We are a small firm that builds warehouse vehicles to order, about 60 a year, each for a single customer. Customers ask for an automated forklift guided vehicle that fetches loaded mesh boxes, drives them through existing doors and aisles, and stacks them on racks without a driver. It must find its way, charge itself at 24 V stations and stop for people. When it is stuck, anyone trained on pallet trucks must be able to drive it away by hand.

It works indoors on concrete, at 5 to 40 °C, in ordinary dust. The load is the EN 13626 mesh box, 1,240 x 835 x 970 mm, entered under its short side through an opening 600 mm wide and 100 mm high.

Our own shop saws, turns, mills, folds, welds, paints and wires. Local suppliers cut sheet, cast, forge, mould, extrude, print, cut gears, heat-treat and plate.

| Need | Target or limit |
|---|---|
| Payload | 1,200 kg, centre 600 mm from the fork heel |
| Lift | 2,500 mm, laden at 0.10 m/s or more |
| Travel | 1.5 m/s; ramps to 5 % |
| Side slope while stacking | 2 % |
| Length, width | 2,750 mm, 1,100 mm |
| Height while driving | 2,300 mm |
| Own mass with battery | 1,200 kg |
| Work between charges | 4 h at 12 loads an hour, each lifted fully and carried 60 m, with an empty return |
| Life | 150,000 full lifts with full load |
| Aim error at the box | 15 mm to either side |
| Safety | ISO 3691-4 |
| Build cost | €45,000 |

# The design

**What the brief asks of the structure**

The load weighs 11.8 kN. The worst cases are full lift with full load, a 5 % ramp laden, and a jolt of the raised load, for which I lay out the hydraulics at 165 bar.

**1. Legs under the load**

A counterbalanced truck with its front axle 150 mm behind the heel and its own centre 650 mm further back needs 1,200 x 750 / 650 = 1,385 kg just to balance. That breaks the mass limit. Legs outside the box would make the truck about 835 + 2 x (130 + 25) = 1,145 mm wide, which is also too much.

So two legs, 130 wide and 516 over both, go under the box, and the forks nest over them. The load wheels pivot at 660 mm, ahead of the load centre. Each lowered fork has its top at 88 mm, under the 100 mm opening.

**2. Forks that fit round the legs**

Each fork is a 6 mm top, 180 wide, on two 15 x 52 mm bars, all S355. A 5 mm doubler inside each bar stiffens the heel and passes the leg by 5 mm. One fork carries 5.9 kN at 600 mm, or 3.5 kN m. With a section modulus of 27,800 mm³ that is 127 MPa at the heel. The seam there sees more, so its toe is ground. The tips lead in 13 mm a side. The forks measure 566 mm over both, which leaves 17 mm a side in the 600 mm opening for an aim error of 15; at 580 mm they would have only 10.

**3. Two mast stages and two rams**

A single mast would have to hold the upper carriage rollers at 2,900 mm, above the door. Two stages and chains reeved 2:1 give 2,500 mm of lift from 1,250 mm of ram stroke. The rams can travel 1,256 mm, and the limit switch cuts the pump 3 mm before their stops, at about 2,505 mm of lift. With its cam 24 mm higher on the lower tie it would cut in 21 mm of ram travel short of 1,250 and cost about 43 mm of lift, of which setting the lever wins back only about half.

- **Force:** 2 x (1,200 + 120) x 9.81 + 121 x 9.81 = 27 kN, taking 120 kg for the carriage and 121 kg for the inner mast. The rams give 29 kN rated.
- **Pressure:** two 40 mm rams have 2,513 mm², so 108 bar before friction. The relief valve opens at 140.
- **Speed:** 9 L/min gives 60 mm/s at the rams; I count on 58, or 116 mm/s at the forks.
- **Place:** one central ram would bend the 70 x 30 head beam with 13 kN x 280 mm, or 345 MPa, which leaves S355 no margin. Rams at ±330 stand 50 mm from the chains; the worst place is beside the pulley hangers, where 13 kN x 67 mm gives about 83 MPa.
- **Buckling:** 134 kN over 1,396 mm, against 13.5 kN.
- **Barrel:** 165 bar x 55 / (2 x 5) = 91 MPa.

Each carriage roller takes 11.8 kN x 847 / 282 / 2 = 17.7 kN from the load. Bought mast rollers carry 40 kN static. Bronze pads in the stub ends guide the masts sideways.

**4. One wheel that drives and steers**

The drive wheel stands on the centreline with a castor on each side. The castors yield 3 mm, so the wheel keeps its grip, then meet stops, so a raised load cannot sway further.

- **Traction:** the laden truck on a 5 % ramp, with 2 % rolling drag, needs 2,150 x 9.81 x 0.07 = 1.48 kN, or 170 N m at the 230 mm wheel. The 1.5 kW motor through 24:1 gives 106 N m rated and 300 peak, so it can climb only for a time. How long has to be worked out from the motor's heating, and the buyer has still to be asked how long the ramps are. Level driving takes 49 N m.
- **Wheel shaft:** with 7 kN allowed on the wheel, 29.6 mm from the middle of the inner taper bearing, its 30 mm seat sees 78 MPa.
- **Steering:** turning a 75 mm tyre on the spot under 7 kN takes about 0.7 x 7,000 x 0.0265 = 130 N m. A 300 W gearmotor through 250:1 gives 140 rated and 280 peak. A four-point slewing ring carries the unit.
- **Brake:** 16 N m on the motor is 3.3 kN at the tyre before grip runs out. The laden truck on the ramp pulls with 1.1 kN.

**5. Battery across the truck**

A 24 V, 180 Ah battery measures 624 x 212 mm. Laid lengthwise it would add 412 mm and bring the truck to about 2,910 mm. It stands across, between two bulkheads. Lead is heavy, but the mass limit allows it and the cost aim favours it over lithium.

**6. Seeing and being stopped**

The navigation scanner looks out at about 2,070 mm from a gantry behind the mast, above the mast at driving height. A safety scanner looks through a nose slot 137 mm above the floor. Two stop buttons, wheel speed, steering angle, fork height and tiller angle reach a safety controller on two channels. A sprung tiller lets a person take over.

**7. Making it at 60 a year**

- **Chassis, legs, carriage, ties:** mostly laser-cut S355 plate, welded. There are no moulds to pay for, and flat blanks locate each other.
- **Uprights:** sawn mast channel, milled and drilled.
- **Covers and gantry:** folded or rolled sheet and sawn tube.
- **Pins, stubs, shafts, motor shields, cylinder ends:** turned.
- **Gear housing:** sand-cast iron round one core, machined in two set-ups. Milling this hollow shape from solid would waste most of the block.
- **Gears:** hobbed. The spiral bevel pair is bought as a lapped set.
- **Bought:** rollers, chains, wheels, castors, slewing ring, motor stator and rotor, steering gearmotor, brake, pump pack, battery, scanners, controllers and tiller head.

**8. Cables and hoses**

Units stand on one aluminium plate on the rear bulkhead. Mast leads run beside the battery and up three ducts; an energy chain feeds the carriage. The drive's six leads wind once round the steering axis, so they bend and do not twist. One hose passes both bulkheads low down to a tee between the cylinders, and each cylinder port has a hose-burst valve.

**9. Assembly and service**

1. Weld and paint the frames; fit load wheels and castors.
2. Bolt on the outer mast with eight M10 screws, reached through the rear bulkhead.
3. Fit the electrical plate, then slide in the finished drive unit from the nose, then the pump pack.
4. Stand in the cylinders, lower in the inner mast, pin the head rollers, lower in the carriage, hang the chains.
5. Lay the leads and hoses, fit and connect battery, deck and tiller, then fit hood, skirt and side covers.
6. Clamp on the gantry, connect its leads, bleed and calibrate.

The battery stays in for charging. Its plug is pulled from the battery well.

**10. Check against the brief**

The model below does not yet have a stronger fork heel or safety scanners toward the forks. Both hold up its release.

| Target | Verdict |
|---|---|
| 1,200 kg at 600 mm | To be tested with a proof load: the sums hold for fork heel (127 MPa, or 133 with an evenly filled box, whose middle lies at 630 mm), rams (27 of 29 kN) and carriage rollers, but legs and mast frames are not worked out here |
| Lift 2,500 mm, 0.10 m/s | Speed met: 0.116 m/s. Lift met by the sum: the limit switch cuts the pump at 1,250 - 21 + 24 = 1,253 mm of ram travel, or about 2,505 mm at the forks; the height must be measured under full load |
| 1.5 m/s | Met on the level: 125 rpm on 230 mm |
| 5 % ramp | Clearance met: the leg tips need about 34 mm and have 42. Grip, and the motor's heat above its rated torque, to be tested |
| 2 % side slope | To be tested; estimated limit about 7.4 % at full lift |
| Length 2,750 mm | Met: about 2,500, or 2,530 with the tiller down |
| Width 1,100 mm | Met: 990 over the stop buttons |
| Height 2,300 mm | Met: 2,090 |
| Mass 1,200 kg | Estimated 950 kg; to be weighed |
| 4 h of work | To be tested; about 50 Wh a load and 3.5 kWh usable give 5.8 h |
| 150,000 lifts | Missed for now: the heel seam is estimated at 200,000, too little reserve where a crack can drop the load; the rest to be tested |
| 15 mm aim error | Met square on: the straight forks have (600 - 566) / 2 = 17 mm a side, and the tips enter from 17 + 13 = 30 mm aside. Askew it isn't shown: the 2 mm left over 1,220 mm of fork allow only about 0.1°, so the heading that the truck holds at the box must be worked out before release. The narrower stance costs a little side stability |
| ISO 3691-4 | Missed toward the forks, where safety scanners are still lacking; the rest to be tested |
| €45,000 | Not costed; served by plate weldments, the lead battery and one drive wheel |
| 5 to 40 °C, dust | Not shown: the heat of motor, inverter and oil at 40 °C has to be worked out, and the drive bay, whose deck has open air slots, tested in dust |
| Charges itself at 24 V | A 100 A contact pad is drawn on the side; charging time is to be worked out and docking tested |

**Weak spots, accepted unless a change is named**

- The fork heel seam needs a yearly inspection. A crack there can drop the load, so the heel must be strengthened, or the seam moved to lower stress, until a fatigue sum and test show ample reserve over 150,000 lifts; this may cost mass, but none of the room beside the forks.
- Legs and forks nest so closely that the tips can hardly lead in further.
- Ramps of 8 % would ground the leg tips.
- Toward the forks only light sensors look out, so speed that way must be settled in the safety assessment. Safety scanners must stop the truck for people on that side too; where they can see past legs and load has to be worked out, and they add cost.
- The raised mast hides part of the navigation scanner's view. Whether the rest is enough to find its place at the rack must be worked out before release.
- Wear of the rollers' track on the uprights is to be tested.

design.py (build123d, millimetres) builds the pieces and their assembly, and ends with product, the parts list, where each made piece names the folder of its shop programs. Its other words: bodies: what moves as one, the first standing still; joins: how the copies of a body hold; joints: a tree, each at 0 in the pose drawn; stops: copies that meet at the end of a range; couples: gears, screws, belts and cables; followers: pushed along until they touch; rolls: how it runs on the floor; springs: their two ends; cables: drawn only; order: each copy with the way it comes from, and how far; show: about six seconds of the product at work; carries: the load of its use; yearly: how many are made in a year; spec: the ratings, loads, sizes and flows of such a product; drives: what moves each axis; tools: tool points with their payload; unit: two parts of one bought reducer or screw. Part 1 of 6:

FILE: design.py
"""Driverless high-lift pallet stacker. Millimetres; y = 0 at the fork heel, forks toward +y, nose toward -y, floor at z = 0."""

import functools
import math

from build123d import *


# ---------------------------------------------------------------- fits and standard sizes
PRESS = 0.02  # a pressed shaft is this much over its hole
SHRINK_FIT = 0.08  # the motor's stator and rotor are fitted with heat
BEARING_FIT = 0.012  # k5: a ball bearing's seat is this much over its bore
SLIP = 0.05  # a running or slip-fit shaft is this much under its hole
WELD_PLAY = 0.4  # a cut hole round a welded spigot
EDGE_BREAK = 0.2  # cut edges that a hand meets are brushed off at the bench, before welding and coating
RING_LEAD_IN = (3, 20)  # length and angle at the mouth of a bore that a 3 mm O-ring enters, ISO 3601-2
PITCH = {3: 0.5, 4: 0.7, 5: 0.8, 6: 1, 8: 1.25, 10: 1.5, 12: 1.75, 16: 2}
TAP_DRILL = {3: 2.5, 4: 3.3, 5: 4.2, 6: 5, 8: 6.8, 10: 8.5, 12: 10.2, 16: 14}
CLEARANCE = {3: 3.4, 4: 4.5, 5: 5.5, 6: 6.6, 8: 9, 10: 11, 12: 13.5, 16: 17.5}
CAP_HEAD = {3: (5.5, 2.5), 4: (7, 3), 5: (8.5, 4), 6: (10, 5), 8: (13, 6), 10: (16, 8), 12: (18, 10)}  # ISO 4762: head, key
BUTTON_HEAD = {4: (7.6, 2.2, 2.5), 5: (9.5, 2.75, 3), 6: (10.5, 3.3, 4), 10: (17.5, 5.5, 6)}  # ISO 7380: head, height, key
NUT = {6: (10, 5.2), 16: (24, 14.8)}  # ISO 4032: across flats, height
SHAFT_CLIP = {15: (14.3, 1, 3.6), 16: (15.2, 1, 3.7), 20: (19, 1.2, 4), 25: (23.9, 1.2, 4.4), 35: (33, 1.5, 5.6)}  # DIN 471: groove, thickness, lug
BORE_CLIP = {52: (55, 2, 6.7)}  # DIN 472: groove, thickness, lug
KEY = {5: (5, 3, 2.3), 6: (6, 3.5, 2.8), 8: (7, 4, 3.3)}  # DIN 6885: height, depth in shaft, depth in hub
BEARING = {"6204": (20, 47, 14), "6205": (25, 52, 15)}  # bore, outside, width
TAPER = {"30205": (25, 52, 16.25, 15, 13), "30206": (30, 62, 17.25, 16, 14)}  # bore, outside, width, cone, cup

# ---------------------------------------------------------------- lift
LIFT = 2500
RAM_STROKE = LIFT / 2 + 6  # the limit switch acts past full lift, 3 mm before the rams' stops
FORK_LOW, FORK_Z = 88, 200  # fork top: lowered, and in travel position
RISE = (FORK_Z - FORK_LOW) / 2  # the inner mast moves half as far
PAYLOAD, LOAD_CENTRE = 1200, 600

# ---------------------------------------------------------------- chassis
HALF, SILL = 400, 45  # half the width; underside
SIDE_T, SIDE_FRONT, SIDE_TOP = 8, -300, 845
SEAM = [(-602, 290), (-480, 305, 110), (-440, SIDE_TOP)]  # between side plate and side cover
FRONT_Y, FRONT_T = -360, 6  # front bulkhead, mast side
REAR_Y, REAR_T = -602, 10  # rear bulkhead, battery side
BAY_Y = REAR_Y - REAR_T  # the drive bay begins
BULKHEAD_TOP = 888
SKIRT_ROOM = 1.5  # the rear bulkhead's edges stand back from the skirt, which bears only on the cheeks
FLOOR_T = 6
CHEEK_X, CHEEK_T, CHEEK_END = 387, 10, -850
SKIN_X = CHEEK_X + CHEEK_T  # the covers lie on this face
SHELF_X, SHELF_T, WEB_T = 205, 15, 10
TOP_Z, TOP_T = 878, 8  # upper face of the top plate
BACKING_W, BACKING_H, BACKING_T = 40, 68, 12
# middle, width, height and corner of the ways for cables and hoses
TRUNK_WINDOW, REAR_WINDOW = (-237, 762, 60, 76, 10), (-340, 762, 60, 100, 12)
KEEL_WINDOW, PLUG_WINDOW = (-313, 104, 32, 32, 15), (-215, 785, 84, 40, 6)
HOSE_WINDOW, SIDE_WINDOW, LEDGE_WINDOW, LEG_WINDOW = (290, 260, 170, 70, 20), (345, 260, 56, 110, 20), (330, -790, 60, 70, 20), (168, 61, 14, 14, 6)
RAIL_X, CABLE_RAIL, TIES_Y = -356, (8, 60, -730), (-457, -709)  # face, then thickness, height and end of the rail that the mast's leads are tied to

LEG_X, LEG_W, LEG_Z0, LEG_Z1 = 193, 130, 30, 80  # the forks over the legs have 17 mm a side in the box's opening
LEG_BAR_T, LEG_TOP_T, LEG_BOTTOM_T = 20, 8, 12
LEG_END, LEG_LIP, LEG_TIP, LEG_TIP_W, LEG_NOSE_T = 1250, 1338, 1356, 84, 5
LEG_BEVEL, LEG_NOSE_Z = (1100, 38), 42  # the bars' underside rises from this y to this height: the tips clear a 6 % ramp
LEG_EYE_Z = 57  # sensor in the tip
KEEL_T, KEEL_Z, KEEL_RAMP, KEEL_END = 20, 160, (-25, -120), 300  # a web in each leg rises behind the fork heel and carries the battery floor: 1.4 kN a mm at the load wheels
BOGIE_Y, BOGIE_Z, BOGIE_SPAN, BOGIE_PIN = 660, 50, 112, 16
ROCKER_STOP, ROCKER_SWING = (8, 150, 6), 6.85
LOAD_WHEEL_D, LOAD_WHEEL_W, AXLE_D, ROCKER_T, SHIM = 85, 70, 20, 8, 1
CASTOR_X, CASTOR_H, CASTOR_D, CASTOR_W, CASTOR_TRAIL = 275, 160, 125, 50, 38
CASTOR_PLATE, CASTOR_HOLES = (100, 85, 6), (80, 60)

# ---------------------------------------------------------------- mast
MAST_Y, MAST_DEEP, FLANGE, CHANNEL_T = -210, 120, 40, 12
MAST_REAR = MAST_Y - MAST_DEEP / 2
OUTER_X, OUTER_TOP, CUTAWAY_Z = 390, 1705, 1545  # back of the web; top; the front flange ends here
INNER_X, INNER_Z0, INNER_TOP = 344, SILL + RISE, 1755
ROLLER_D, ROLLER_W, ROLLER_LIP, ROLLER_PLAY = 95.5, 27, 2, 0.5
ROLLER_BORE, ROLLER_RACE, ROLLER_BEARING_W, SEAT_L = 35, 54, 20, 24  # the inner ring of rollers and pulleys, and its seat
THRUST_D, THRUST_L, THRUST_OUT, THRUST_SHIM, SIDE_PLAY = 24, 10, 3, 2, 0.2  # a pad in the end of each roller's stub bears on the web; 0.5 to 3.5 of shims under it set the play
RAIL_W, RAIL_T = 30, 15
RAIL_BEVEL = 6  # on both sides of the rail's root, which is welded through: the head roller leaves no room for a fillet
RAIL_Y = MAST_REAR + CHANNEL_T + ROLLER_PLAY  # rear face of the rail that the head roller bears on
HEAD_ROLLER = (RAIL_Y + RAIL_T + ROLLER_D / 2, 1655)
FOOT_ROLLER_Z = INNER_Z0 + 60
STUB_SHOULDER, STUB_SPIGOT = 48, 30
HEAD_PIN_D, HEAD_PIN_FLANGE, HEAD_PIN_PCD = 40, (64, 5), 53
LUG_X, LUG_T, LUG_H, LUG_Z = 367, 20, 110, (SILL, 525)
TIE_T, TIE_H, TIE_Z = 12, 85, 558
FOOT_TIE_TOP, TEE_Z, KEEL_ROOM = 220, 120, 4  # the lowest tie stands on the legs and bridges their keels
LUG_BOLTS, LUG_THREAD, BOLT_X = (38, 74), 20, LUG_X + LUG_T / 2  # beside the side plates, which take the mast's pull of 12 kN each
MAST_BOLTS = [(s * BOLT_X, z + up) for z in LUG_Z for s in (-1, 1) for up in LUG_BOLTS]
BOLT_ACCESS = 18  # the bolts and their driver pass through the rear bulkhead
FOOT_T = 20
BRACKET_T, BRACKET_Y, BRACKET_Z, BRACKET_H = 8, -385, 1435, 180
COLLAR_T = 15
CROSSBAR, CROSSBAR_T, CROSSBAR_HALF, CROSSBAR_Z = 50, 4, 258, BRACKET_Z + COLLAR_T
CROSSBAR_Y = BRACKET_Y + BRACKET_T + CROSSBAR  # its face toward the forks
DUCT_X, DUCT_W, DUCT_DEEP, DUCT_T, DUCT_Z = TRUNK_WINDOW[0], 40, 36, 2, (660, 1555)
LANES, DUCT_GRIP_Z, GRIP_H = [(9 * (k % 3 - 1), 26 - 9 * (k // 3)) for k in range(8)], (830, 1385), 16  # the leads in the duct
GUIDE, GUIDE_T, GUIDE_X, GUIDE_Y, GUIDE_Z = 25, 2, -113, -203, (685, 1650)
ENERGY_X, GUIDE_FOOT, GUIDE_SCREWS = -87, (-126, -65, 10), [(-81, z) for z in (-12, 12)]
SIDE_DUCT_X, SIDE_DUCT_Y, SIDE_DUCT_Z, SIDE_DUCT_T = 440, (-140, -268), (395, 1205), 3
SIDE_EYES = [(-172, z) for z in (440, 800, 1160)]
STOP_BUTTON = (-205, 1245)
STOP_SCREWS = [(-24, -26), (24, 26)]
SWITCH_Y, SWITCH_PLATE_T, LIMIT_SWITCH, HEIGHT_ENCODER, HOME_SWITCH = CROSSBAR_Y - 7, 5, (148, 1290), (232, 1330), (118, 1570)
CAM_X, CAM_T, CAM_RISE, CAM_RAMP, CAM_DROP = 164, 12, 23, 35, 24  # so far under the lower tie's top the cam trips the switch just past full lift
BEAM_W, BEAM_T, BEAM_HALF, BEAM_Z = 70, 30, 349, 1715
FLAG_X, FLAG_W, FLAG_T, FLAG_Z = 135, 50, 4, (1620, 1770)
LOWER_TIE_Z, LOWER_TIE_H, LOWER_TIE_ARCH = INNER_Z0 + 50, 100, 60
CHAIN_X, CHAIN_T, PULLEY_Y, PULLEY_Z, PULLEY_R, PULLEY_W = 280, 12, -287, 1655, 40, 30
HANGER_T = 20
HANGER_X = CHAIN_X - PULLEY_W / 2 - 2 - HANGER_T
TOP_STOP_X, TOP_STOP, TOP_STOP_SCREWS = 283, (35, (-338, -190), 20), (-324, -290)  # on the head beam: the upper carriage stubs meet it 11 mm past full lift

RAM_X, RAM_Y, RAM_D = 330, -313, 40
BARREL_D, BARREL_T, BARREL_Z = 65, 5, (120, 1458)
BORE = BARREL_D - 2 * BARREL_T
RAM_FLOOR, GLAND_Z, SLEEVE_Z, SLEEVE_D, GLAND_THREAD = 130, 1450, (1428, 1505), 75, (60, 2)
SLEEVE_NECK, COLLAR_HOLE, COLLAR_THROAT, BASE_BEVEL = (71, 25), 72, 44, 3.5  # the sleeve's neck stands in the collar, and both pressure welds pass through its hole
RAM_LEAD_IN = (5, 15)  # length and angle: the rod seal slides on over it, ISO 5597
PORT_Z, PORT_THREAD, PORT_SPOT = 100, (16.66, 1.337), (26, 3)  # G3/8, spot-faced for its seal
PORT_R, BLEED_Z, BLEED_ANGLE = BARREL_D / 2 - PORT_SPOT[1], 1463, 30  # the bleed way opens just under the gland's O-ring
RAM_COLLAR_H, RAM_SOCKET = GLAND_Z - RAM_FLOOR - RAM_STROKE, 34
RAM_Z = RAM_FLOOR + RISE + RAM_COLLAR_H - RAM_SOCKET

# ---------------------------------------------------------------- carriage
FORK_L, FORK_W, FORK_H, FORK_T, FORK_BAR_T = 1220, 180, 58, 6, 15
FORK_TIP_L, FORK_TIP_IN, FORK_TIP_T = 80, 13, 5  # each side of a tip leads in by this much; the leg nests between them
PLATE_T, PLATE_HALF, PLATE_TOP, EAR_TOP, RIB_Y = 12, 290, 586, 650, -90
FORK_INSIDE, HEEL_R = FORK_W / 2 - FORK_BAR_T, 30
TONGUE_SLOT = (KEEL_T / 2 + 2 * KEEL_ROOM, 15)  # half width and corner: the fork top runs on behind the heel in two tongues, which pass the keel and its welds
DOUBLER_T, DOUBLER_INSET, DOUBLER_END = 5, 5, (250, 330)  # inside each fork bar, across the heel; its end slopes up between these two y
PLATE_WINDOW, HEEL_EYE = (164, 372, 128, 145), (49, 338)
BAND_H, BAND_T = 50, 8
CARRIAGE_X, CARRIAGE_T, CARRIAGE_ROLLER_Z, CARRIAGE_SPIGOT = 242, 20, (230, 512), 36
CARRIAGE_COLLAR, COLLAR_BEVEL = 56, 8  # bevelled and welded through to the cheek
ANCHOR_Z, ANCHOR_LUG_T = 330, 20
JUNCTION = (-68, 535)

# ---------------------------------------------------------------- drive unit
STEER_Y, WHEEL_D, WHEEL_W = -795, 230, 75
CASTOR_Y = STEER_Y  # abreast of the drive wheel, which so keeps its grip over the crest of a ramp
AXLE_Z = WHEEL_D / 2
WHEEL_FACE, WHEEL_WEB, WHEEL_SPIGOT, WHEEL_PCD = -10, 12, 45, 80
OFFSET = 90  # from the motor shaft to the bevel pinion
HELICAL_M, HELICAL_TEETH, BEVEL_M, BEVEL_TEETH = 2, (17, 68), 3, (7, 42)
HELIX = math.degrees(math.acos(HELICAL_M * sum(HELICAL_TEETH) / 2 / OFFSET))
HELICAL_Z, HELICAL_W, BACKLASH = 254, 24, 0.15
NECK_X, NECK_D, DRUM_X, DRUM_D, DRUM_BORE, DRUM_PCD = 9, 84, (45, 128), 164, 134, 149
SEAL_X, INNER_CUP_X, OUTER_CUP_X, CROWN_X = 12, 21, 138, 84
CUP_SHIM = 1  # behind every cup; shims moved from one cup to the other set the bevel pair's contact and backlash, and keep the preload
DRUM_LEAD_IN = (2, RING_LEAD_IN[1])  # for the side cover's O-ring; it ends where the ring's groove begins
COLUMN_D, LOWER_CUP_Z, UPPER_CUP_Z = 74, 190, 243
PAN_X, PAN_D, PAN_Z, WELL_X, WELL_D, WELL_Z, BOSS_Z = 62, 232, (235, 288), 68, 198, 246, 250
COVER_T, MOTOR_NECK = 25, 80
DOWEL_SLOT = 10  # the cover's second dowel stands in a slot this long, which points at the first
STEER_M, STEER_TEETH, STEER_W, STEER_HUB = 2.5, (22, 110), 25, 3
STEER_X = -STEER_M * sum(STEER_TEETH) / 2  # the steering motor's axis
STEER_GEAR_Z = PAN_Z[1] + COVER_T
RING_Z = STEER_GEAR_Z + STEER_W + 2 * STEER_HUB
RING_BORE, RING_RACE, RING_D, RING_H, RING_STEP, RING_PCD = 140, 196, 250, 35, 3, (166, 226)
RING_PILOT = 4  # the slewing ring stands this deep in the drive plate
DRIVE_PLATE_Z, DRIVE_PLATE_T, DRIVE_PLATE_BORE = RING_Z + RING_STEP + RING_H - RING_PILOT, 20, 200
DRIVE_BOLTS = [(x, y) for x in (-238, 238) for y in (22, -38)]  # from the steering axis
GEARMOTOR_PILOT, GEARMOTOR_HOLES, GEARMOTOR_SHAFT = 60, 70, 20
STOP_PIN_R, STOP_PIN_ANGLE, STOP_PIN_D, STOP_SPIGOT, STOP_SOCKET = 170, 140.5, 40, 25, 12  # the gear cover meets the stops at 93 degrees
BREATHER, BREATHER_H, DRAIN, PLUG_THREAD = (153, 0), 20, (0, -55), (12, 1.5)
ANGLE_RING, READ_HEAD, READ_SCREWS = (196, 10, 1), ((92, 150), 36, 22), [(135, y) for y in (-10, 10)]  # the steering encoder's ring: diameter, height and gap; its head
PINION_GUARD_X, PINION_GUARD_HALF, PINION_GUARD_Z, PINION_GUARD_T, PINION_GUARD_SCREWS = (-200, -135), 53, 304, 2, [(-170, y) for y in (-67, 67)]
SHIELD_Z, SHIELD_T, SHIELD_D = RING_Z + RING_H, 16, 184
MOTOR_D, STATOR_D, ROTOR_D, MOTOR_PCD, MOTOR_Z = 150, 130, 80, 140, (SHIELD_Z + SHIELD_T, 545)
STACK_Z, WINDING = (425, 515), 22
MOTOR_SEAL_Z, MOTOR_RING_Z, MOTOR_BEARING_Z = 294, 300, (305, 543)
WAVE_WASHER = (43.5, 51.6, 0.6, 2.4)  # bore, outside, sheet, fitted height: the lower bearing floats on it, the upper one holds the rotor
BRAKE_Z, BRAKE_D, BRAKE_H, BRAKE_PCD = 567, 128, 48.4, 112
TERMINAL_Z, TERMINAL_SCREWS = 500, (-25, 0)

# ---------------------------------------------------------------- covers
SKIRT_T, SKIRT_TOP, SKIRT_NOSE = 6, 288, (-850, 270, 76)  # the side ends at y; corner radius; corner angle
SKIRT_SCREWS = [(y, z) for y in (-725, -830) for z in (110, 230)]
SLOT_Z, SLOT_H, SLOT_END = 137, 60, 54  # the scan slot ends this many degrees into the corner
HANGER_SHEET, SKIRT_TOP_T, ROOF_Z, ROOF_T, ROOF_POST, ROOF_POST_AT = 5, 4, 324, 6, 20, (135, -1100)
SAFETY_Y, SAFETY_Z, SAFETY_SIZE, SAFETY_SCREWS = -985, 77, (155, 142, 185), [(x, z) for x in (-60, 60) for z in (190, 245)]
TOE_Z, TOE_ANGLE, TOE_SLOT, TOE_TAB, TOE_BACK = 72, 10, (66, 20), (60, 25, 4), 27  # a light sensor looks out under the scan plane on each side
SKIRT_TOP_SCREWS = [(-210, -1075), (-170, -1085)]
HOOD_T, HOOD_Y, HOOD_Z, HOOD_NOSE = 2, -701, 292, (-835, 200, 69)
HOOD_SCREWS = [(s * x, y) for s in (-1, 1) for x, y in ((355, -770), (200, -1020))]
DECK_T, DECK_HALF, DECK_Y, DECK_Z, DECK_NOSE = 2, 315, -636, 1000, (-840, 150, 72)
PILLARS = [(s * x, y) for s in (-1, 1) for x, y in ((270, -680), (110, -950))]
ISOLATOR, KEY_SWITCH, METER, RESET = (245, -790), (180, -880), (150, -780), (165, -832)
LID_T, LID_R, LID_END, LID_LIP_Z = 2, 30, -634, 800
COVER_SCREWS = [(-655, 400), (-655, 790)]
PULL_WINDOW, PULL_DEEP = (-530, 752, 120, 48, 6), 20
GUARD_T, GUARD_HALF, GUARD_Z, GUARD_Y, STRIP_T = 5, 255, (805, 1430), FRONT_Y + LID_T, 8
GUARD_WASHER = (6.4, 18, 1.6)  # ISO 7093
GUARD_SCREWS = ([(x, 840) for x in (-150, 150)], [(x, 1412) for x in (-100, 100)])
PAD_Y, PAD_Z, PAD_H, PAD_T, PAD_SEAT, PAD_SCREWS, PAD_CABLE_Y = (-310, -698), 645, 140, 52, 14, (-335, -635), -530

# ---------------------------------------------------------------- gantry
POST, POST_T, POST_X, POST_Z = 40, 3, 175, 1425
CLAMP, POST_PLATE_T, CLAMP_T, CLAMP_HOLES = 82, 8, 12, (60, 62)
TRAY_T, TRAY_HALF, TRAY_Y, TRAY_Z, TRAY_H, TRAY_END_T = 3, 393, (-350, -610), 1843, 100, 5
LAMP, SCREEN_SCREWS = (-560, 1785), [(-385, 1775), (-490, 1775)]
NAV_Y, NAV_SIZE, NAV_PLATE_T, LEVELLER_H, BUFFER_H = -520, (176, 115, 135), 4, 30, 40
LEVEL_Z = TRAY_Z + LEVELLER_H
NAV_Z = LEVEL_Z + BUFFER_H + 2 * NAV_PLATE_T
BUFFERS = [(x, y) for x in (-72, 72) for y in (-38, 38)]
LEVELLERS = [(-42, -30), (42, -30), (0, 35)]
RADIO, RADIO_SIZE, RADIO_SCREWS = (-312, -450), (110, 130, 108), [(0, -45), (0, 55)]

# ---------------------------------------------------------------- tiller
TILLER_Y, TILLER_LEAN, TILLER_SWING = -715, 30, 60
PIVOT_Y, TILLER_Z = -739, 1093  # the lowered arm passes 10 mm over the isolator's knob
TILLER_PCD, TILLER_BEARING_Z, YOKE_Z, YOKE_D, YOKE_T, YOKE_DISC_T = 92, (882, 965), 1012, 130, 10, 15
ARM_W, ARM_H, ARM_T, ARM_TAIL, ARM_L = 90, 50, 3, 30, 228
ARM_SCREWS = [(x, 118) for x in (-24, 24)]
TILLER_PIN, TILLER_STOP, HEAD_HALF, LEAD_SLOT, TILLER_BORE, TILLER_THREAD = 16, 16, 228, (12, 5), 12, 14
STOP_BUFFER_D, STOP_LEVERS = 24, (-24, 60)  # along the arm: where it meets the buffers, parked and lowered
TILT_EYE, TILT_WINDOW, TILT_SWITCH, TILT_SCREWS, DRIVE_ZONE = (-8, 42), 13, (14, 40), (30, 54), (8, 52)  # a switch in the arm sees the yoke's lobe only between these angles; beyond them the truck brakes
DRAG_AT, DRAG_D, DRAG_DEEP, DRAG_SPRING = (0, -41), 16, 42, (14.5, 2, 24)  # a sprung plug presses on the yoke with 140 N and holds the swing with 1.7 N m
TILLER_TURN, SWING_PIN, SWING_R = 90, (12, 28), 44  # a pin under the yoke swings between two in the housing
SWING_PINS = [(SWING_R * math.sin(a), SWING_R * math.cos(a)) for a in (k * (math.radians(TILLER_TURN) + 2 * math.asin(SWING_PIN[0] / 2 / SWING_R)) for k in (-1, 1, 0))]

# ---------------------------------------------------------------- electrics and hydraulics
BATTERY = (624, 212, 537)  # low enough to be lifted out sideways under the gantry
BATTERY_Y, BATTERY_Z = -493, KEEL_Z + FLOOR_T
HOLD_DOWN_T, HOLD_DOWN_SCREWS = 4, [(x, BATTERY_Z + BATTERY[2] + 42) for x in (-40, 40)]
PACK_X, PACK_Z, PACK_EARS, PACK_AXIS, TEE_SCREWS = 295, 632, 74, 72, (-14, 14)
TANK = (176, 144, 180)  # 4.5 L; the rams take 3.1
PANEL_X, PANEL_Z, PANEL_T = (-380, 195), (415, 860), 8
PANEL_SCREWS = [(x, z) for x in (-365, 180) for z in (430, 845)]
# x, z, width, height, depth of each unit on the electrical plate
INVERTER, AMPLIFIER, CONVERTER = (-275, 520, 150, 170, 65), (-125, 500, 100, 130, 45), (0, 500, 100, 130, 40)
SAFETY_PLC, COMPUTER = (125, 530, 100, 170, 70), (-50, 680, 170, 130, 55)
CONTACTOR, FUSE, HORN, PLUG = (-335, 660, 60, 90, 60), (-255, 670, 44, 114, 35), (-90, 808, 80, 80, 35), (*PLUG_WINDOW[:2], 110, 80, 56)
PLUG_NOSE, PLUG_BODY = (80, 36, 40), (96, 50, 70)  # the battery's plug goes into its socket from the well, through bulkhead and plate
CHARGE = (-183, 665, 56, 90, 55)
GRIP_X, LEAD_ROWS, LEAD_RADII, HANGER_H = -30, 6, (48, 58, 68), 80
DRIVE_LEADS = [(GRIP_X + s * LEAD_ROWS, -r, d) for s, ds in ((1, (9, 9, 9)), (-1, (5, 6, 6))) for r, d in zip(LEAD_RADII, ds)]  # x, y from the steering axis, and diameter
LEAD_PILLARS = [(GRIP_X + x, STEER_Y - LEAD_RADII[1]) for x in (-30, 30)]
BOARD, BOARD_SIZE, BOARD_HOLES, BOARD_LIFT = (118, 690), (130, 100), (120, 90), 8
BOARD_PLUGS = {"supply": (-40, -36), "enable": (0, -36), "CAN": (40, -36), "lift enable": (59, 10), **{name: (17 * k - 45, 38) for k, name in enumerate(("horn", "brake", "left flasher", "right flasher", "valve", "pump"))}}
SUPPLY_PEG = (1.7, -4.2)  # the peg that keys the supply's plug, from the plug's middle

# ---------------------------------------------------------------- the load: mesh box pallet to EN 13626
BOX_L, BOX_W, BOX_H, BOX_FOOT, BOX_Y = 1240, 835, 970, 100, 10
BOX_POST, BOX_BASE, BOX_RIM, MESH, WIRE = 50, 45, 35, 50, 5

X, Y, Z = Vector(1, 0, 0), Vector(0, 1, 0), Vector(0, 0, 1)
LOW = (Align.CENTER, Align.CENTER, Align.MIN)


# ================================================================ sketching and placing aids
def outline(points):
    """A face through corners (x, y) or (x, y, radius)."""
    corners = []
    for a, b, c in zip(points[-1:] + points, points, points[1:] + points[:1]):
        p, r = Vector(b[:2]), b[2] if len(b) > 2 else 0
        u, v = (Vector(a[:2]) - p).normalized(), (Vector(c[:2]) - p).normalized()
        half = math.radians(u.get_angle(v)) / 2
        corners.append((p + u * r / math.tan(half), p + (u + v).normalized() * (r / math.sin(half) - r), p + v * r / math.tan(half)) if r else (p,))
    with BuildSketch() as face:
        with BuildLine():
            for this, following in zip(corners, corners[1:] + corners[:1]):
                if len(this) == 3:
                    ThreePointArc(*this)
                if (following[0] - this[-1]).length > 1e-6:
                    Line(this[-1], following[0])
        make_face()
    return face.sketch


def shifted(points, by):
    """The same open path, moved to its left."""
    ways = [(Vector(b[:2]) - Vector(a[:2])).normalized() for a, b in zip(points, points[1:])]
    out = []
    for p, u, v in zip(points, ways[:1] + ways, ways + ways[-1:]):
        q = Vector(p[:2]) + Z.cross(u + v) * by / (1 + u.dot(v))
        out.append((q.X, q.Y, p[2] - math.copysign(1, u.cross(v).Z) * by) if len(p) > 2 else (q.X, q.Y))
    return out


def bent(points, t):
    """The section of a bent sheet that lies to the left of a path."""
    return outline(points + shifted(points, t)[::-1])


def mirrored(points):
    """A right half and its mirror image."""
    return points + [(-p[0], *p[1:]) for p in points[::-1]]


def nose(half, start, shape, flat=8):
    """A cover's plan from its left side round to its right: sides, corner radii and a crowned front."""
    y, r, angle = shape
    a = math.radians(angle)
    corner_y = y - r * math.tan(a / 2)
    crown = (half - r * (1 - math.cos(a)) - flat * math.sin(a)) / math.cos(a)
    return [(-half, start), (-half, corner_y, r), (0, corner_y - half / math.tan(a), crown), (half, corner_y, r), (half, start)]


def broken(profile):
    """A turned profile (diameter, z) or (diameter, z, chamfer) as corners (radius, z)."""
    at, out = [Vector(p[0] / 2, p[1]) for p in profile], []
    for p, a, b, c in zip(profile, at[-1:] + at, at, at[1:] + at[:1]):
        out += [b + (q - b).normalized() * p[2] for q in (a, c)] if len(p) > 2 else [b]
    return [(p.X, p.Y) for p in out]


def section(profile):
    """The half section that is revolved about z."""
    with BuildSketch(Plane.XZ) as half:
        add(outline(broken(profile)))
    return half.sketch


def clip_groove(d, z, way=1, seat=None):
    """Corners of a DIN 471 groove whose flank next to the held piece is at z, in a profile that runs upward."""
    groove, t, _ = SHAFT_CLIP[d]
    low, high = sorted((z, z + way * (t + 0.1)))
    return [(seat or d, low), (groove, low), (groove, high), (seat or d, high)]


def ring_mouth(d, z, lead_in=RING_LEAD_IN):
    """Corners of an O-ring's lead-in, from the face at z down into the bore."""
    length, angle = lead_in
    return [(d + 2 * length * math.tan(math.radians(angle)), z), (d, z - length)]


def circle_of(pcd, count, start=0):
    return [(pcd / 2 * math.cos(a), pcd / 2 * math.sin(a)) for a in (math.radians(start + 360 * k / count) for k in range(count))]


def grid(across, along, x=0, y=0):
    return [(x + i * across / 2, y + j * along / 2) for i in (-1, 1) for j in (-1, 1)]


def aim(at, way=Z):
    """A place whose z points this way."""
    return Plane(at, x_dir=Y if abs(Vector(way).X) > 0.9 else X, z_dir=way).location


def side(x):
    """For a plate sketched in (y, z), from x toward +x."""
    return Plane.YZ.offset(x).location


def sides(x, t):
    return [side(x), side(-x - t)]


def wall(y):
    """For a plate sketched in (x, z), from y toward the nose."""
    return Plane.XZ.offset(-y).location


def pair(z, t):
    """For a level piece of the right side, and the same turned over on the left."""
    return [Pos(0, 0, z), Pos(0, 0, z + t) * Rot(0, 180, 0)]


def circles(points, d):
    """Holes in the open sketch."""
    with Locations(*points):
        Circle(d / 2, mode=Mode.SUBTRACT)


def both_sides(way):
    return [way, (-way[0], *way[1:])]


def window(x, y, w, h, r):
    with Locations((x, y)):
        RectangleRounded(w, h, r, mode=Mode.SUBTRACT)


def block(xs, ys, zs, mode=Mode.ADD):
    """A box between limits, in the open part."""
    with Locations(Vector(*[sum(v) / 2 for v in (xs, ys, zs)])):
        Box(*[abs(b - a) for a, b in (xs, ys, zs)], mode=mode)


def rods(points, way, d, length, mode=Mode.ADD):
    with Locations(*[aim(p, way) for p in points]):
        Cylinder(d / 2, length, align=LOW, mode=mode)


def holes(points, way, d, deep):
    rods(points, way, d, deep, Mode.SUBTRACT)


def drilled(points, way, d, deep):
    """Blind holes that end in the drill's point."""
    holes(points, way, d, deep)
    with Locations(*[aim(Vector(p) + way * deep, way) for p in points]):
        Cone(d / 2, 0, 0.3 * d, align=LOW, mode=Mode.SUBTRACT)


def tapped(points, way, d, deep):
    """Blind threads, drilled two pitches deeper."""
    holes(points, way, d, deep)
    drilled(points, way, TAP_DRILL[d], deep + 2 * PITCH[d])


def break_edges(part, t, size):
    """Chamfers the outline and the openings of a cut sheet on both skins; size 0 leaves it as the laser does."""
    if size:
        rims, sharp = [(face, set(face.edges())) for face in part.faces()], []
        for edge in part.edges():
            beside = [face.normal_at(edge @ 0.5) for face, rim in rims if edge in rim]
            if len(beside) == 2 and beside[0].dot(beside[1]) < 0.9 and not edge.is_closed and abs(edge.length - t) > 0.05:
                sharp.append(edge)
        chamfer(sharp, size)


def level(points, z):
    return [(x, y, z) for x, y in points]


def keyseat(w, d, z, length):
    """A shaft's keyseat, toward +x."""
    with BuildSketch(Plane.YZ.offset(d / 2 - KEY[w][1])) as slot:
        with Locations((0, z)):
            SlotOverall(length, w, rotation=90)
    extrude(slot.sketch, d, dir=X, mode=Mode.SUBTRACT)


def keyway(w, d, zs):
    """A hub's keyway, toward +x."""
    block((0, d / 2 + KEY[w][2]), (-w / 2, w / 2), zs, Mode.SUBTRACT)


def teeth(module, count, helix=0):
    """The transverse section of 20 degree involute teeth; one tooth points to +x."""
    lean = math.cos(math.radians(helix))
    pitch, angle = module * count / 2 / lean, math.atan(math.tan(math.radians(20)) / lean)
    base, tip, root = pitch * math.cos(angle), pitch + module, pitch - 1.25 * module
    involute = lambda a: math.tan(a) - a
    half = lambda r: (math.pi / 2 - BACKLASH * lean / module) / count + involute(angle) - involute(math.acos(min(base / r, 1)))
    at = lambda r, a: (r * math.cos(a), r * math.sin(a))
    radii = [root + (tip - root) * k / 6 for k in range(7)]
    with BuildSketch() as face:
        with BuildLine():
            for k in range(count):
                a, step = 2 * math.pi * k / count, 2 * math.pi / count
                Spline(*[at(r, a - half(r)) for r in radii])
                ThreePointArc(at(tip, a - half(tip)), at(tip, a), at(tip, a + half(tip)))
                Spline(*[at(r, a + half(r)) for r in radii[::-1]])
                ThreePointArc(at(root, a + half(root)), at(root, a + step / 2), at(root, a + step - half(root)))
        make_face()
    return face.sketch


def tube_section(w, h, t):
    with BuildSketch() as face:
        RectangleRounded(w, h, 2 * t)
        RectangleRounded(w - 2 * t, h - 2 * t, t, mode=Mode.SUBTRACT)
    return face.sketch


def channel_section():
    """The mast profile: its back on the y axis, open toward -x."""
    with BuildSketch() as face:
        Rectangle(FLANGE, MAST_DEEP, align=(Align.MAX, Align.CENTER))
        with Locations((-CHANNEL_T, 0)):
            Rectangle(FLANGE, MAST_DEEP - 2 * CHANNEL_T, align=(Align.MAX, Align.CENTER), mode=Mode.SUBTRACT)
    return face.sketch


# ================================================================ chassis, welded
def make_side_plate(edge=EDGE_BREAK):
    with BuildPart() as part:
        with BuildSketch():
            add(outline([(SIDE_FRONT, SILL), (REAR_Y, SILL), *SEAM, (SIDE_FRONT, SIDE_TOP)]))
            circles([(PAD_SCREWS[0], PAD_Z)], 8)
        extrude(amount=SIDE_T)
        break_edges(part, SIDE_T, edge)
    return part.part


def make_front_bulkhead(edge=EDGE_BREAK):
    half, notch, slot = HALF - SIDE_T, LEG_W / 2 + WELD_PLAY / 4, KEEL_T / 2 + WELD_PLAY / 4
    with BuildPart() as part:
        with BuildSketch():
            add(outline(mirrored([(LEG_X - notch, SILL), (LEG_X - notch, LEG_Z1), (LEG_X - slot, LEG_Z1), (LEG_X - slot, KEEL_Z), (LEG_X + slot, KEEL_Z), (LEG_X + slot, LEG_Z1),
                                  (LEG_X + notch, LEG_Z1), (LEG_X + notch, SILL), (half, SILL), (half, BULKHEAD_TOP, LID_R), (GUARD_HALF + 10, BULKHEAD_TOP), (GUARD_HALF + 10, BULKHEAD_TOP - 3)])))
            circles(MAST_BOLTS, CLEARANCE[10])
            circles(GUARD_SCREWS[0] + HOLD_DOWN_SCREWS, 6)
            for way in (TRUNK_WINDOW, *both_sides(HOSE_WINDOW)):
                window(*way)
        extrude(amount=FRONT_T)
        break_edges(part, FRONT_T, edge)
    return part.part


BACKING_X, BACKING_Z = HALF - SIDE_T - BACKING_W / 2, sum(LUG_BOLTS) / 2
BACKING_HOLES = [(BOLT_X - BACKING_X, z - BACKING_Z) for z in LUG_BOLTS]


def make_backing_pad():
    with BuildPart() as part:
        Box(BACKING_W, BACKING_H, BACKING_T, align=LOW)
        holes(level(BACKING_HOLES, 0), Z, CLEARANCE[10], BACKING_T)
    return part.part


def make_cable_rail():
    t, h, end = CABLE_RAIL
    with BuildPart() as part:
        Box(t, FRONT_Y - FRONT_T - end, h, align=(Align.MAX, Align.MAX, Align.CENTER))
    return part.part


def make_rear_bulkhead(edge=EDGE_BREAK):
    with BuildPart() as part:
        with BuildSketch():
            add(outline(mirrored([(SKIN_X - SKIRT_ROOM, SILL), (SKIN_X - SKIRT_ROOM, SKIRT_TOP + SKIRT_ROOM), (SKIN_X, HOOD_Z), (SKIN_X, BULKHEAD_TOP, LID_R)])))
            window(-90, 570, 440, 240, 40)
            window(0, 285, 340, 210, 40)
            window(10, 780, 280, 110, 30)
            for way in (REAR_WINDOW, PLUG_WINDOW, *both_sides(SIDE_WINDOW), *both_sides(LEG_WINDOW)):
                window(*way)
            circles(MAST_BOLTS, BOLT_ACCESS)
            circles(PANEL_SCREWS, 8)
            circles([(PACK_X + s * PACK_EARS, PACK_Z) for s in (-1, 1)], 10)
        extrude(amount=REAR_T)
        break_edges(part, REAR_T, edge)
    return part.part


def make_battery_floor():
    with BuildPart() as part:
        with BuildSketch():
            Rectangle(2 * (HALF - SIDE_T), FRONT_Y - FRONT_T - REAR_Y)
            with Locations((0, 0)):
                RectangleRounded(200, 120, 30, mode=Mode.SUBTRACT)  # drains spilt acid
        extrude(amount=FLOOR_T)
    return part.part


def make_battery_stop():
    with BuildPart() as part:
        Box(20, 120, 20, align=LOW)
    return part.part


def make_hold_down():
    y, z = FRONT_Y - FRONT_T, BATTERY_Z + BATTERY[2]
    with BuildPart() as part:
        with BuildSketch(Plane.YZ):
            add(bent([(y - 40, z), (y, z, 2 * HOLD_DOWN_T), (y, z + 60)], HOLD_DOWN_T))
        extrude(amount=60, both=True)
        holes([(x, y, z) for x, z in HOLD_DOWN_SCREWS], -Y, CLEARANCE[6], HOLD_DOWN_T)
    return part.part


def make_drive_cheek(edge=EDGE_BREAK):
    with BuildPart() as part:
        with BuildSketch():
            add(outline([(BAY_Y, SILL), (CHEEK_END, SILL, 10), (CHEEK_END, SKIRT_TOP), (HOOD_NOSE[0], SKIRT_TOP), (HOOD_NOSE[0], TOP_Z), (LID_END - 2, TOP_Z), (LID_END - 2, TOP_Z - 18), (BAY_Y, TOP_Z - 18)]))
            window(-740, 625, 110, 390, 40)
            circles(SKIRT_SCREWS, 10)
            circles(COVER_SCREWS, 6)
            circles([(PAD_SCREWS[1], PAD_Z)], 8)
        extrude(amount=CHEEK_T)
        break_edges(part, CHEEK_T, edge)
    return part.part


def shelf_outline():
    return outline([(SHELF_X, BAY_Y), (SHELF_X, CHEEK_END), (CHEEK_X - 15, CHEEK_END), (CHEEK_X, CHEEK_END + 15), (CHEEK_X, BAY_Y)])


def make_castor_shelf():
    with BuildPart() as part:
        with BuildSketch():
            add(shelf_outline())
            circles(grid(*CASTOR_HOLES, CASTOR_X, CASTOR_Y), 8)
        extrude(amount=SHELF_T)
    return part.part


def make_drive_ledge():
    with BuildPart() as part:
        with BuildSketch():
            add(shelf_outline())
            circles([(x, STEER_Y + y) for x, y in DRIVE_BOLTS if x > 0], 12)
            window(*LEDGE_WINDOW)
        extrude(amount=SHELF_T)
    return part.part


def make_ledge_web():
    with BuildPart() as part:
        with BuildSketch():
            add(outline([(BAY_Y, CASTOR_H + SHELF_T), (CHEEK_END, CASTOR_H + SHELF_T), (CHEEK_END, DRIVE_PLATE_Z - SHELF_T), (BAY_Y, DRIVE_PLATE_Z - SHELF_T)]))
        extrude(amount=WEB_T)
    return part.part


def make_top_plate():
    with BuildPart() as part:
        with BuildSketch():
            add(outline(shifted(nose(SKIN_X + HOOD_T, BAY_Y, HOOD_NOSE), HOOD_T + CHEEK_T)))
            for s in (-1, 1):
                window(s * 185, -805, 190, 190, 30)
            circles([(0, TILLER_Y)], 44)
            circles([(x, TILLER_Y + y) for x, y in circle_of(TILLER_PCD, 4, 45)], CLEARANCE[8])
            circles([(x, TILLER_Y) for x in (-32, 32)], 4)
            circles(HOOD_SCREWS + PILLARS + LEAD_PILLARS, 6)
        extrude(amount=TOP_T)
    return part.part


def make_leg_bar(edge=EDGE_BREAK):
    with BuildPart() as part:
        with BuildSketch():
            add(outline([(REAR_Y, LEG_Z0), (LEG_BEVEL[0], LEG_Z0), (LEG_END, LEG_BEVEL[1]), (LEG_END, LEG_Z1 - LEG_TOP_T), (REAR_Y, LEG_Z1 - LEG_TOP_T)]))
            circles([(BOGIE_Y, BOGIE_Z)], BOGIE_PIN)
        extrude(amount=LEG_BAR_T)
        break_edges(part, LEG_BAR_T, edge)
    return part.part


def make_leg_top(edge=EDGE_BREAK):
    with BuildPart() as part:
        with BuildSketch():
            slot = KEEL_T / 2 + WELD_PLAY / 4
            add(outline(mirrored([(slot, KEEL_END + WELD_PLAY), (slot, REAR_Y), (LEG_W / 2, REAR_Y), (LEG_W / 2, LEG_END), (LEG_TIP_W / 2 + 4, LEG_LIP, 8)])))
            window(0, BOGIE_Y, LOAD_WHEEL_W + 4, BOGIE_SPAN + LOAD_WHEEL_D, 6)
        extrude(amount=LEG_TOP_T)
        break_edges(part, LEG_TOP_T, edge)
    return part.part


def make_leg_keel(edge=EDGE_BREAK):
    low = LEG_Z0 + LEG_BOTTOM_T
    with BuildPart() as part:
        with BuildSketch():
            add(outline([(REAR_Y, low), (KEEL_END, low), (KEEL_END, LEG_Z1), (KEEL_RAMP[0], LEG_Z1, 40), (KEEL_RAMP[1], KEEL_Z, 60), (REAR_Y, KEEL_Z)]))
            window(*KEEL_WINDOW)
        extrude(amount=KEEL_T)
        break_edges(part, KEEL_T, edge)
    return part.part


def make_leg_bottom(edge=EDGE_BREAK):
    with BuildPart() as part:
        with BuildSketch():
            add(outline(mirrored([(LEG_W / 2 - LEG_BAR_T, REAR_Y), (LEG_W / 2 - LEG_BAR_T, BOGIE_Y - BOGIE_SPAN)])))
        extrude(amount=LEG_BOTTOM_T)
        break_edges(part, LEG_BOTTOM_T, edge)
    return part.part


def make_rocker_stop():
    with BuildPart() as part:
        Box(*ROCKER_STOP, align=(Align.CENTER, Align.CENTER, Align.MAX))
    return part.part


def make_leg_nose():
    with BuildPart() as part:
        with BuildSketch(Plane.XY.offset(LEG_NOSE_Z)):
            add(bent(mirrored([(LEG_W / 2, LEG_END + 1.1), (LEG_TIP_W / 2, LEG_TIP, 2 * LEG_NOSE_T)]), LEG_NOSE_T))
        extrude(amount=LEG_Z1 - LEG_TOP_T - LEG_NOSE_Z)
        holes([(0, LEG_TIP, LEG_EYE_Z)], -Y, 18, LEG_NOSE_T)
    return part.part


# ================================================================ load wheels
AXLE_EYE = AXLE_D - 0.03  # reamed under size: the axle is pressed in
ROCKER_X = LOAD_WHEEL_W / 2 + SHIM  # inner face of a rocker plate
LOAD_AXLES = [(BOGIE_Y + s * BOGIE_SPAN / 2, LOAD_WHEEL_D / 2) for s in (-1, 1)]
LOAD_AXLE = [(0, 0), (AXLE_D + BEARING_FIT, 0, 1), (AXLE_D + BEARING_FIT, 2 * (ROCKER_X + ROCKER_T), 1), (0, 2 * (ROCKER_X + ROCKER_T))]


def clipped_pin(d, grip):
    """A pin with a circlip groove beyond each end of its grip."""
    return [(0, -3.5), (d - SLIP, -3.5, 0.6), *clip_groove(d, 0, -1, d - SLIP), *clip_groove(d, grip, 1, d - SLIP), (d - SLIP, grip + 3.5, 0.6), (0, grip + 3.5)]


ROCKER_PIN = clipped_pin(BOGIE_PIN, LEG_W)


def make_rocker_plate():
    reach, low = BOGIE_SPAN / 2 + 16, LOAD_WHEEL_D / 2 - BOGIE_Z
    with BuildPart() as part:
        with BuildSketch():
            add(outline(mirrored([(reach, low - 15, 12), (reach, low + 15, 12), (16, 14, 20)])))
            circles([(0, 0)], BOGIE_PIN)
            circles([(y - BOGIE_Y, low) for y, _ in LOAD_AXLES], AXLE_EYE)
        extrude(amount=ROCKER_T)
    return part.part


def make_load_axle():
    with BuildPart() as part:
        revolve(section(LOAD_AXLE), Axis.Z)
    return part.part


def make_rocker_pin():
    with BuildPart() as part:
        revolve(section(ROCKER_PIN), Axis.Z)
    return part.part


# ================================================================ outer mast, welded
HEAD_PIN_SCREWS = [(HEAD_ROLLER[0] + y, HEAD_ROLLER[1] + z) for y, z in circle_of(HEAD_PIN_PCD, 3, 90)]
PULLEY_SCREWS = [(PULLEY_Y + y, PULLEY_Z + z) for y, z in circle_of(HEAD_PIN_PCD, 3, 90)]


def make_outer_upright_right():
    on_web = lambda points: [(0, y - MAST_Y, z - SILL) for y, z in points]
    with BuildPart() as part:
        extrude(channel_section(), OUTER_TOP - SILL)
        block((-FLANGE, -CHANNEL_T), (0, MAST_DEEP / 2), (CUTAWAY_Z - SILL, OUTER_TOP), Mode.SUBTRACT)  # the head roller stands in this cut
        foot, ledge, top = part.edges().filter_by(Plane.XY).group_by(Axis.Z)
        chamfer([*foot, *ledge.sort_by(Axis.X)[:-1], *top, part.edges().filter_by(Axis.Z).sort_by(SortBy.LENGTH)[0]], EDGE_BREAK)
        holes(on_web([HEAD_ROLLER]), -X, HEAD_PIN_D, CHANNEL_T)
        holes(on_web(HEAD_PIN_SCREWS), -X, 6, CHANNEL_T)
        holes(on_web([(STOP_BUTTON[0] + y, STOP_BUTTON[1] + z) for y, z in STOP_SCREWS]), -X, 5, CHANNEL_T)
    return part.part


def make_outer_upright_left():
    with BuildPart() as part:
        add(make_outer_upright_right())
        mirror(about=Plane.YZ, mode=Mode.REPLACE)
    return part.part


def make_mast_tie(edge=EDGE_BREAK):
    with BuildPart() as part:
        Box(2 * LUG_X, TIE_H, TIE_T, align=LOW)
        break_edges(part, TIE_T, edge)
    return part.part


def over_keel(low, top):
    """Corners of the notch in a tie's lower edge."""
    a, b = (LEG_X + s * (KEEL_T / 2 + KEEL_ROOM) for s in (-1, 1))
    return [(a, low), (a, top, KEEL_ROOM), (b, top, KEEL_ROOM), (b, low)]


def make_foot_tie(edge=EDGE_BREAK):
    with BuildPart() as part:
        with BuildSketch():
            add(outline(mirrored([*over_keel(LEG_Z1, KEEL_Z + KEEL_ROOM), (LUG_X, LEG_Z1), (LUG_X, SILL + LUG_H), (LEG_X + 50, FOOT_TIE_TOP, 20), (LEG_X - 50, FOOT_TIE_TOP, 20), (LEG_X - 110, LEG_Z1 + TIE_H, 20)])))
            circles([(x, TEE_Z) for x in TEE_SCREWS], 6)
        extrude(amount=TIE_T)
        break_edges(part, TIE_T, edge)
    return part.part


def lug_outline():
    return outline([(FRONT_Y, 0, 8), (MAST_REAR, 0), (MAST_REAR, LUG_H), (FRONT_Y, LUG_H)])


def make_mast_lug():
    with BuildPart() as part:
        extrude(lug_outline(), LUG_T)
        tapped([(FRONT_Y, z, LUG_T / 2) for z in LUG_BOLTS], X, 10, LUG_THREAD)
    return part.part


def make_cylinder_foot():
    with BuildPart() as part:
        with BuildSketch():
            add(outline([(290, FRONT_Y + TIE_T, 10), (LUG_X, FRONT_Y + TIE_T), (LUG_X, MAST_REAR), (OUTER_X - FLANGE, MAST_REAR), (INNER_X, MAST_REAR - 4), (290, MAST_REAR - 4, 10)]))
            circles([(RAM_X, RAM_Y)], 30 + WELD_PLAY)
        extrude(amount=FOOT_T)
    return part.part


def make_head_bracket():
    with BuildPart() as part:
        with BuildSketch():
            add(bent([(245, BRACKET_Y), (OUTER_X + BRACKET_T, BRACKET_Y, 3 * BRACKET_T), (OUTER_X + BRACKET_T, -170)], BRACKET_T))
        extrude(amount=BRACKET_H)
    return part.part


def make_cylinder_collar():
    back, front = BRACKET_Y + BRACKET_T, MAST_REAR - 2
    with BuildPart() as part:
        with BuildSketch():
            add(outline([(235, back), (OUTER_X, back, 2 * BRACKET_T + 1), (OUTER_X, front), (CROSSBAR_HALF, front, 8), (CROSSBAR_HALF, CROSSBAR_Y - 2), (235, CROSSBAR_Y - 2)]))
            circles([(RAM_X, RAM_Y)], COLLAR_HOLE)
            with Locations((RAM_X, RAM_Y)):
                Rectangle(COLLAR_THROAT, COLLAR_HOLE, align=(Align.CENTER, Align.MIN), mode=Mode.SUBTRACT)
            circles([(CHAIN_X, PULLEY_Y - PULLEY_R)], CLEARANCE[16])
        extrude(amount=COLLAR_T)
    return part.part


def make_crossbar():
    with BuildPart() as part:
        extrude(tube_section(CROSSBAR, CROSSBAR, CROSSBAR_T), CROSSBAR_HALF, both=True)
    return part.part


def make_guard_strip():
    with BuildPart() as part:
        with BuildSketch():
            add(outline(mirrored([(125, 1395, 4), (125, CROSSBAR_Z)])))
            circles(GUARD_SCREWS[1], 6)
        extrude(amount=STRIP_T)
    return part.part


SWITCH_SCREWS = [(LIMIT_SWITCH[0] + x, LIMIT_SWITCH[1] - 30) for x in (-12, 12)] + [(HEIGHT_ENCODER[0], HEIGHT_ENCODER[1] + z) for z in (-38, 38)]

def make_switch_plate():
    """Hangs under the crossbar; carries the limit switch and the height encoder."""
    with BuildPart() as part:
        with BuildSketch():
            add(outline([(128, CROSSBAR_Z - 20), (128, 1240, 10), (190, 1240, 10), (190, 1385, 10), (212, 1385, 10), (212, 1280, 5), (256, 1280, 5), (256, CROSSBAR_Z - 20), (232, CROSSBAR_Z - 20), (232, CROSSBAR_Z), (218, CROSSBAR_Z), (218, CROSSBAR_Z - 20),
                         (196, CROSSBAR_Z - 20), (196, CROSSBAR_Z), (154, CROSSBAR_Z), (154, CROSSBAR_Z - 20)]))
            circles(SWITCH_SCREWS, 5)
        extrude(amount=SWITCH_PLATE_T)
    return part.part


def make_home_switch_tab():
    with BuildPart() as part:
        with BuildSketch():
            add(outline([(HOME_SWITCH[0] - 18, CROSSBAR_Z + CROSSBAR), (HOME_SWITCH[0] + 18, CROSSBAR_Z + CROSSBAR), (HOME_SWITCH[0] + 18, HOME_SWITCH[1] + 18, 8), (HOME_SWITCH[0] - 18, HOME_SWITCH[1] + 18, 8)]))
            circles([HOME_SWITCH], 18)
        extrude(amount=SWITCH_PLATE_T)
    return part.part


def make_cable_duct(edge=EDGE_BREAK):
    with BuildPart() as part:
        with BuildSketch():
            add(bent(mirrored([(DUCT_W / 2, 0), (DUCT_W / 2, DUCT_DEEP, 2 * DUCT_T)]), DUCT_T))
        extrude(amount=DUCT_Z[1] - DUCT_Z[0])
        break_edges(part, DUCT_T, edge)
    return part.part


def make_chain_guide():
    with BuildPart() as part:
        extrude(tube_section(GUIDE, GUIDE, GUIDE_T), GUIDE_Z[1] - GUIDE_Z[0])
        chamfer(part.edges().filter_by(Plane.XY), EDGE_BREAK)
    return part.part


def make_guide_arm():
    with BuildPart() as part:
        extrude(tube_section(GUIDE, GUIDE, GUIDE_T), GUIDE_Y - GUIDE / 2 - CROSSBAR_Y - 2 * GUIDE_FOOT[2])
    return part.part


def guide_plate(hole):
    left, right, _ = GUIDE_FOOT
    with BuildSketch() as face:
        add(outline([(left, -CROSSBAR / 2), (right, -CROSSBAR / 2, 5), (right, CROSSBAR / 2, 5), (left, CROSSBAR / 2)]))
        circles(GUIDE_SCREWS, hole)
    return face.sketch


def make_guide_pad():
    with BuildPart() as part:
        extrude(guide_plate(8), GUIDE_FOOT[2])
    return part.part


def make_guide_foot():
    with BuildPart() as part:
        extrude(guide_plate(CLEARANCE[8]), GUIDE_FOOT[2])
    return part.part


def make_sensor_duct(edge=EDGE_BREAK):
    with BuildPart() as part:
        with BuildSketch():
            add(bent([(OUTER_X, SIDE_DUCT_Y[1]), (SIDE_DUCT_X, SIDE_DUCT_Y[1], 2 * SIDE_DUCT_T), (SIDE_DUCT_X, SIDE_DUCT_Y[0])], SIDE_DUCT_T))
        extrude(amount=SIDE_DUCT_Z[1] - SIDE_DUCT_Z[0])
        holes([(SIDE_DUCT_X, y, z - SIDE_DUCT_Z[0]) for y, z in SIDE_EYES], -X, CLEARANCE[5], SIDE_DUCT_T)
        break_edges(part, SIDE_DUCT_T, edge)
    return part.part


# ================================================================ inner mast, welded
def make_inner_upright():
    with BuildPart() as part:
        extrude(channel_section(), INNER_TOP - INNER_Z0)
        chamfer(part.edges().filter_by(Plane.XY), EDGE_BREAK)
        holes([(0, 0, FOOT_ROLLER_Z - INNER_Z0)], -X, STUB_SPIGOT, CHANNEL_T)
    return part.part


RAIL_Z = FOOT_ROLLER_Z + 60


def make_roller_rail():
    with BuildPart() as part:
        Box(RAIL_W, RAIL_T, INNER_TOP - RAIL_Z, align=LOW)
        chamfer(part.edges().filter_by(Axis.Z).group_by(Axis.X)[0], RAIL_BEVEL)
    return part.part


def make_lower_tie(edge=EDGE_BREAK):
    half, top = INNER_X - FLANGE, LOWER_TIE_Z + LOWER_TIE_H
    with BuildPart() as part:
        with BuildSketch():  # it arches over the keels when the mast is down
            add(outline(mirrored([*over_keel(LOWER_TIE_Z, KEEL_Z + KEEL_ROOM + RISE), (half, LOWER_TIE_Z), (half, top), (LEG_X + 60, top), (LEG_X + 48, top + LOWER_TIE_ARCH, 20),
                                  (LEG_X - 40, top + LOWER_TIE_ARCH, 20), (LEG_X - 60, top)])))
        extrude(amount=CHANNEL_T)
        break_edges(part, CHANNEL_T, edge)
    return part.part


def make_limit_cam():
    top, face = LOWER_TIE_Z + LOWER_TIE_H - CAM_DROP, MAST_REAR - CAM_RISE
    with BuildPart() as part:
        with BuildSketch():
            add(outline([(MAST_REAR, top - 70), (MAST_REAR, top), (MAST_REAR - 3, top), (face, top - (CAM_RISE - 3) / math.tan(math.radians(CAM_RAMP)), 10), (face, top - 70, 5)]))
        extrude(amount=CAM_T)
    return part.part


BEAM_Y = MAST_REAR - BEAM_W / 2
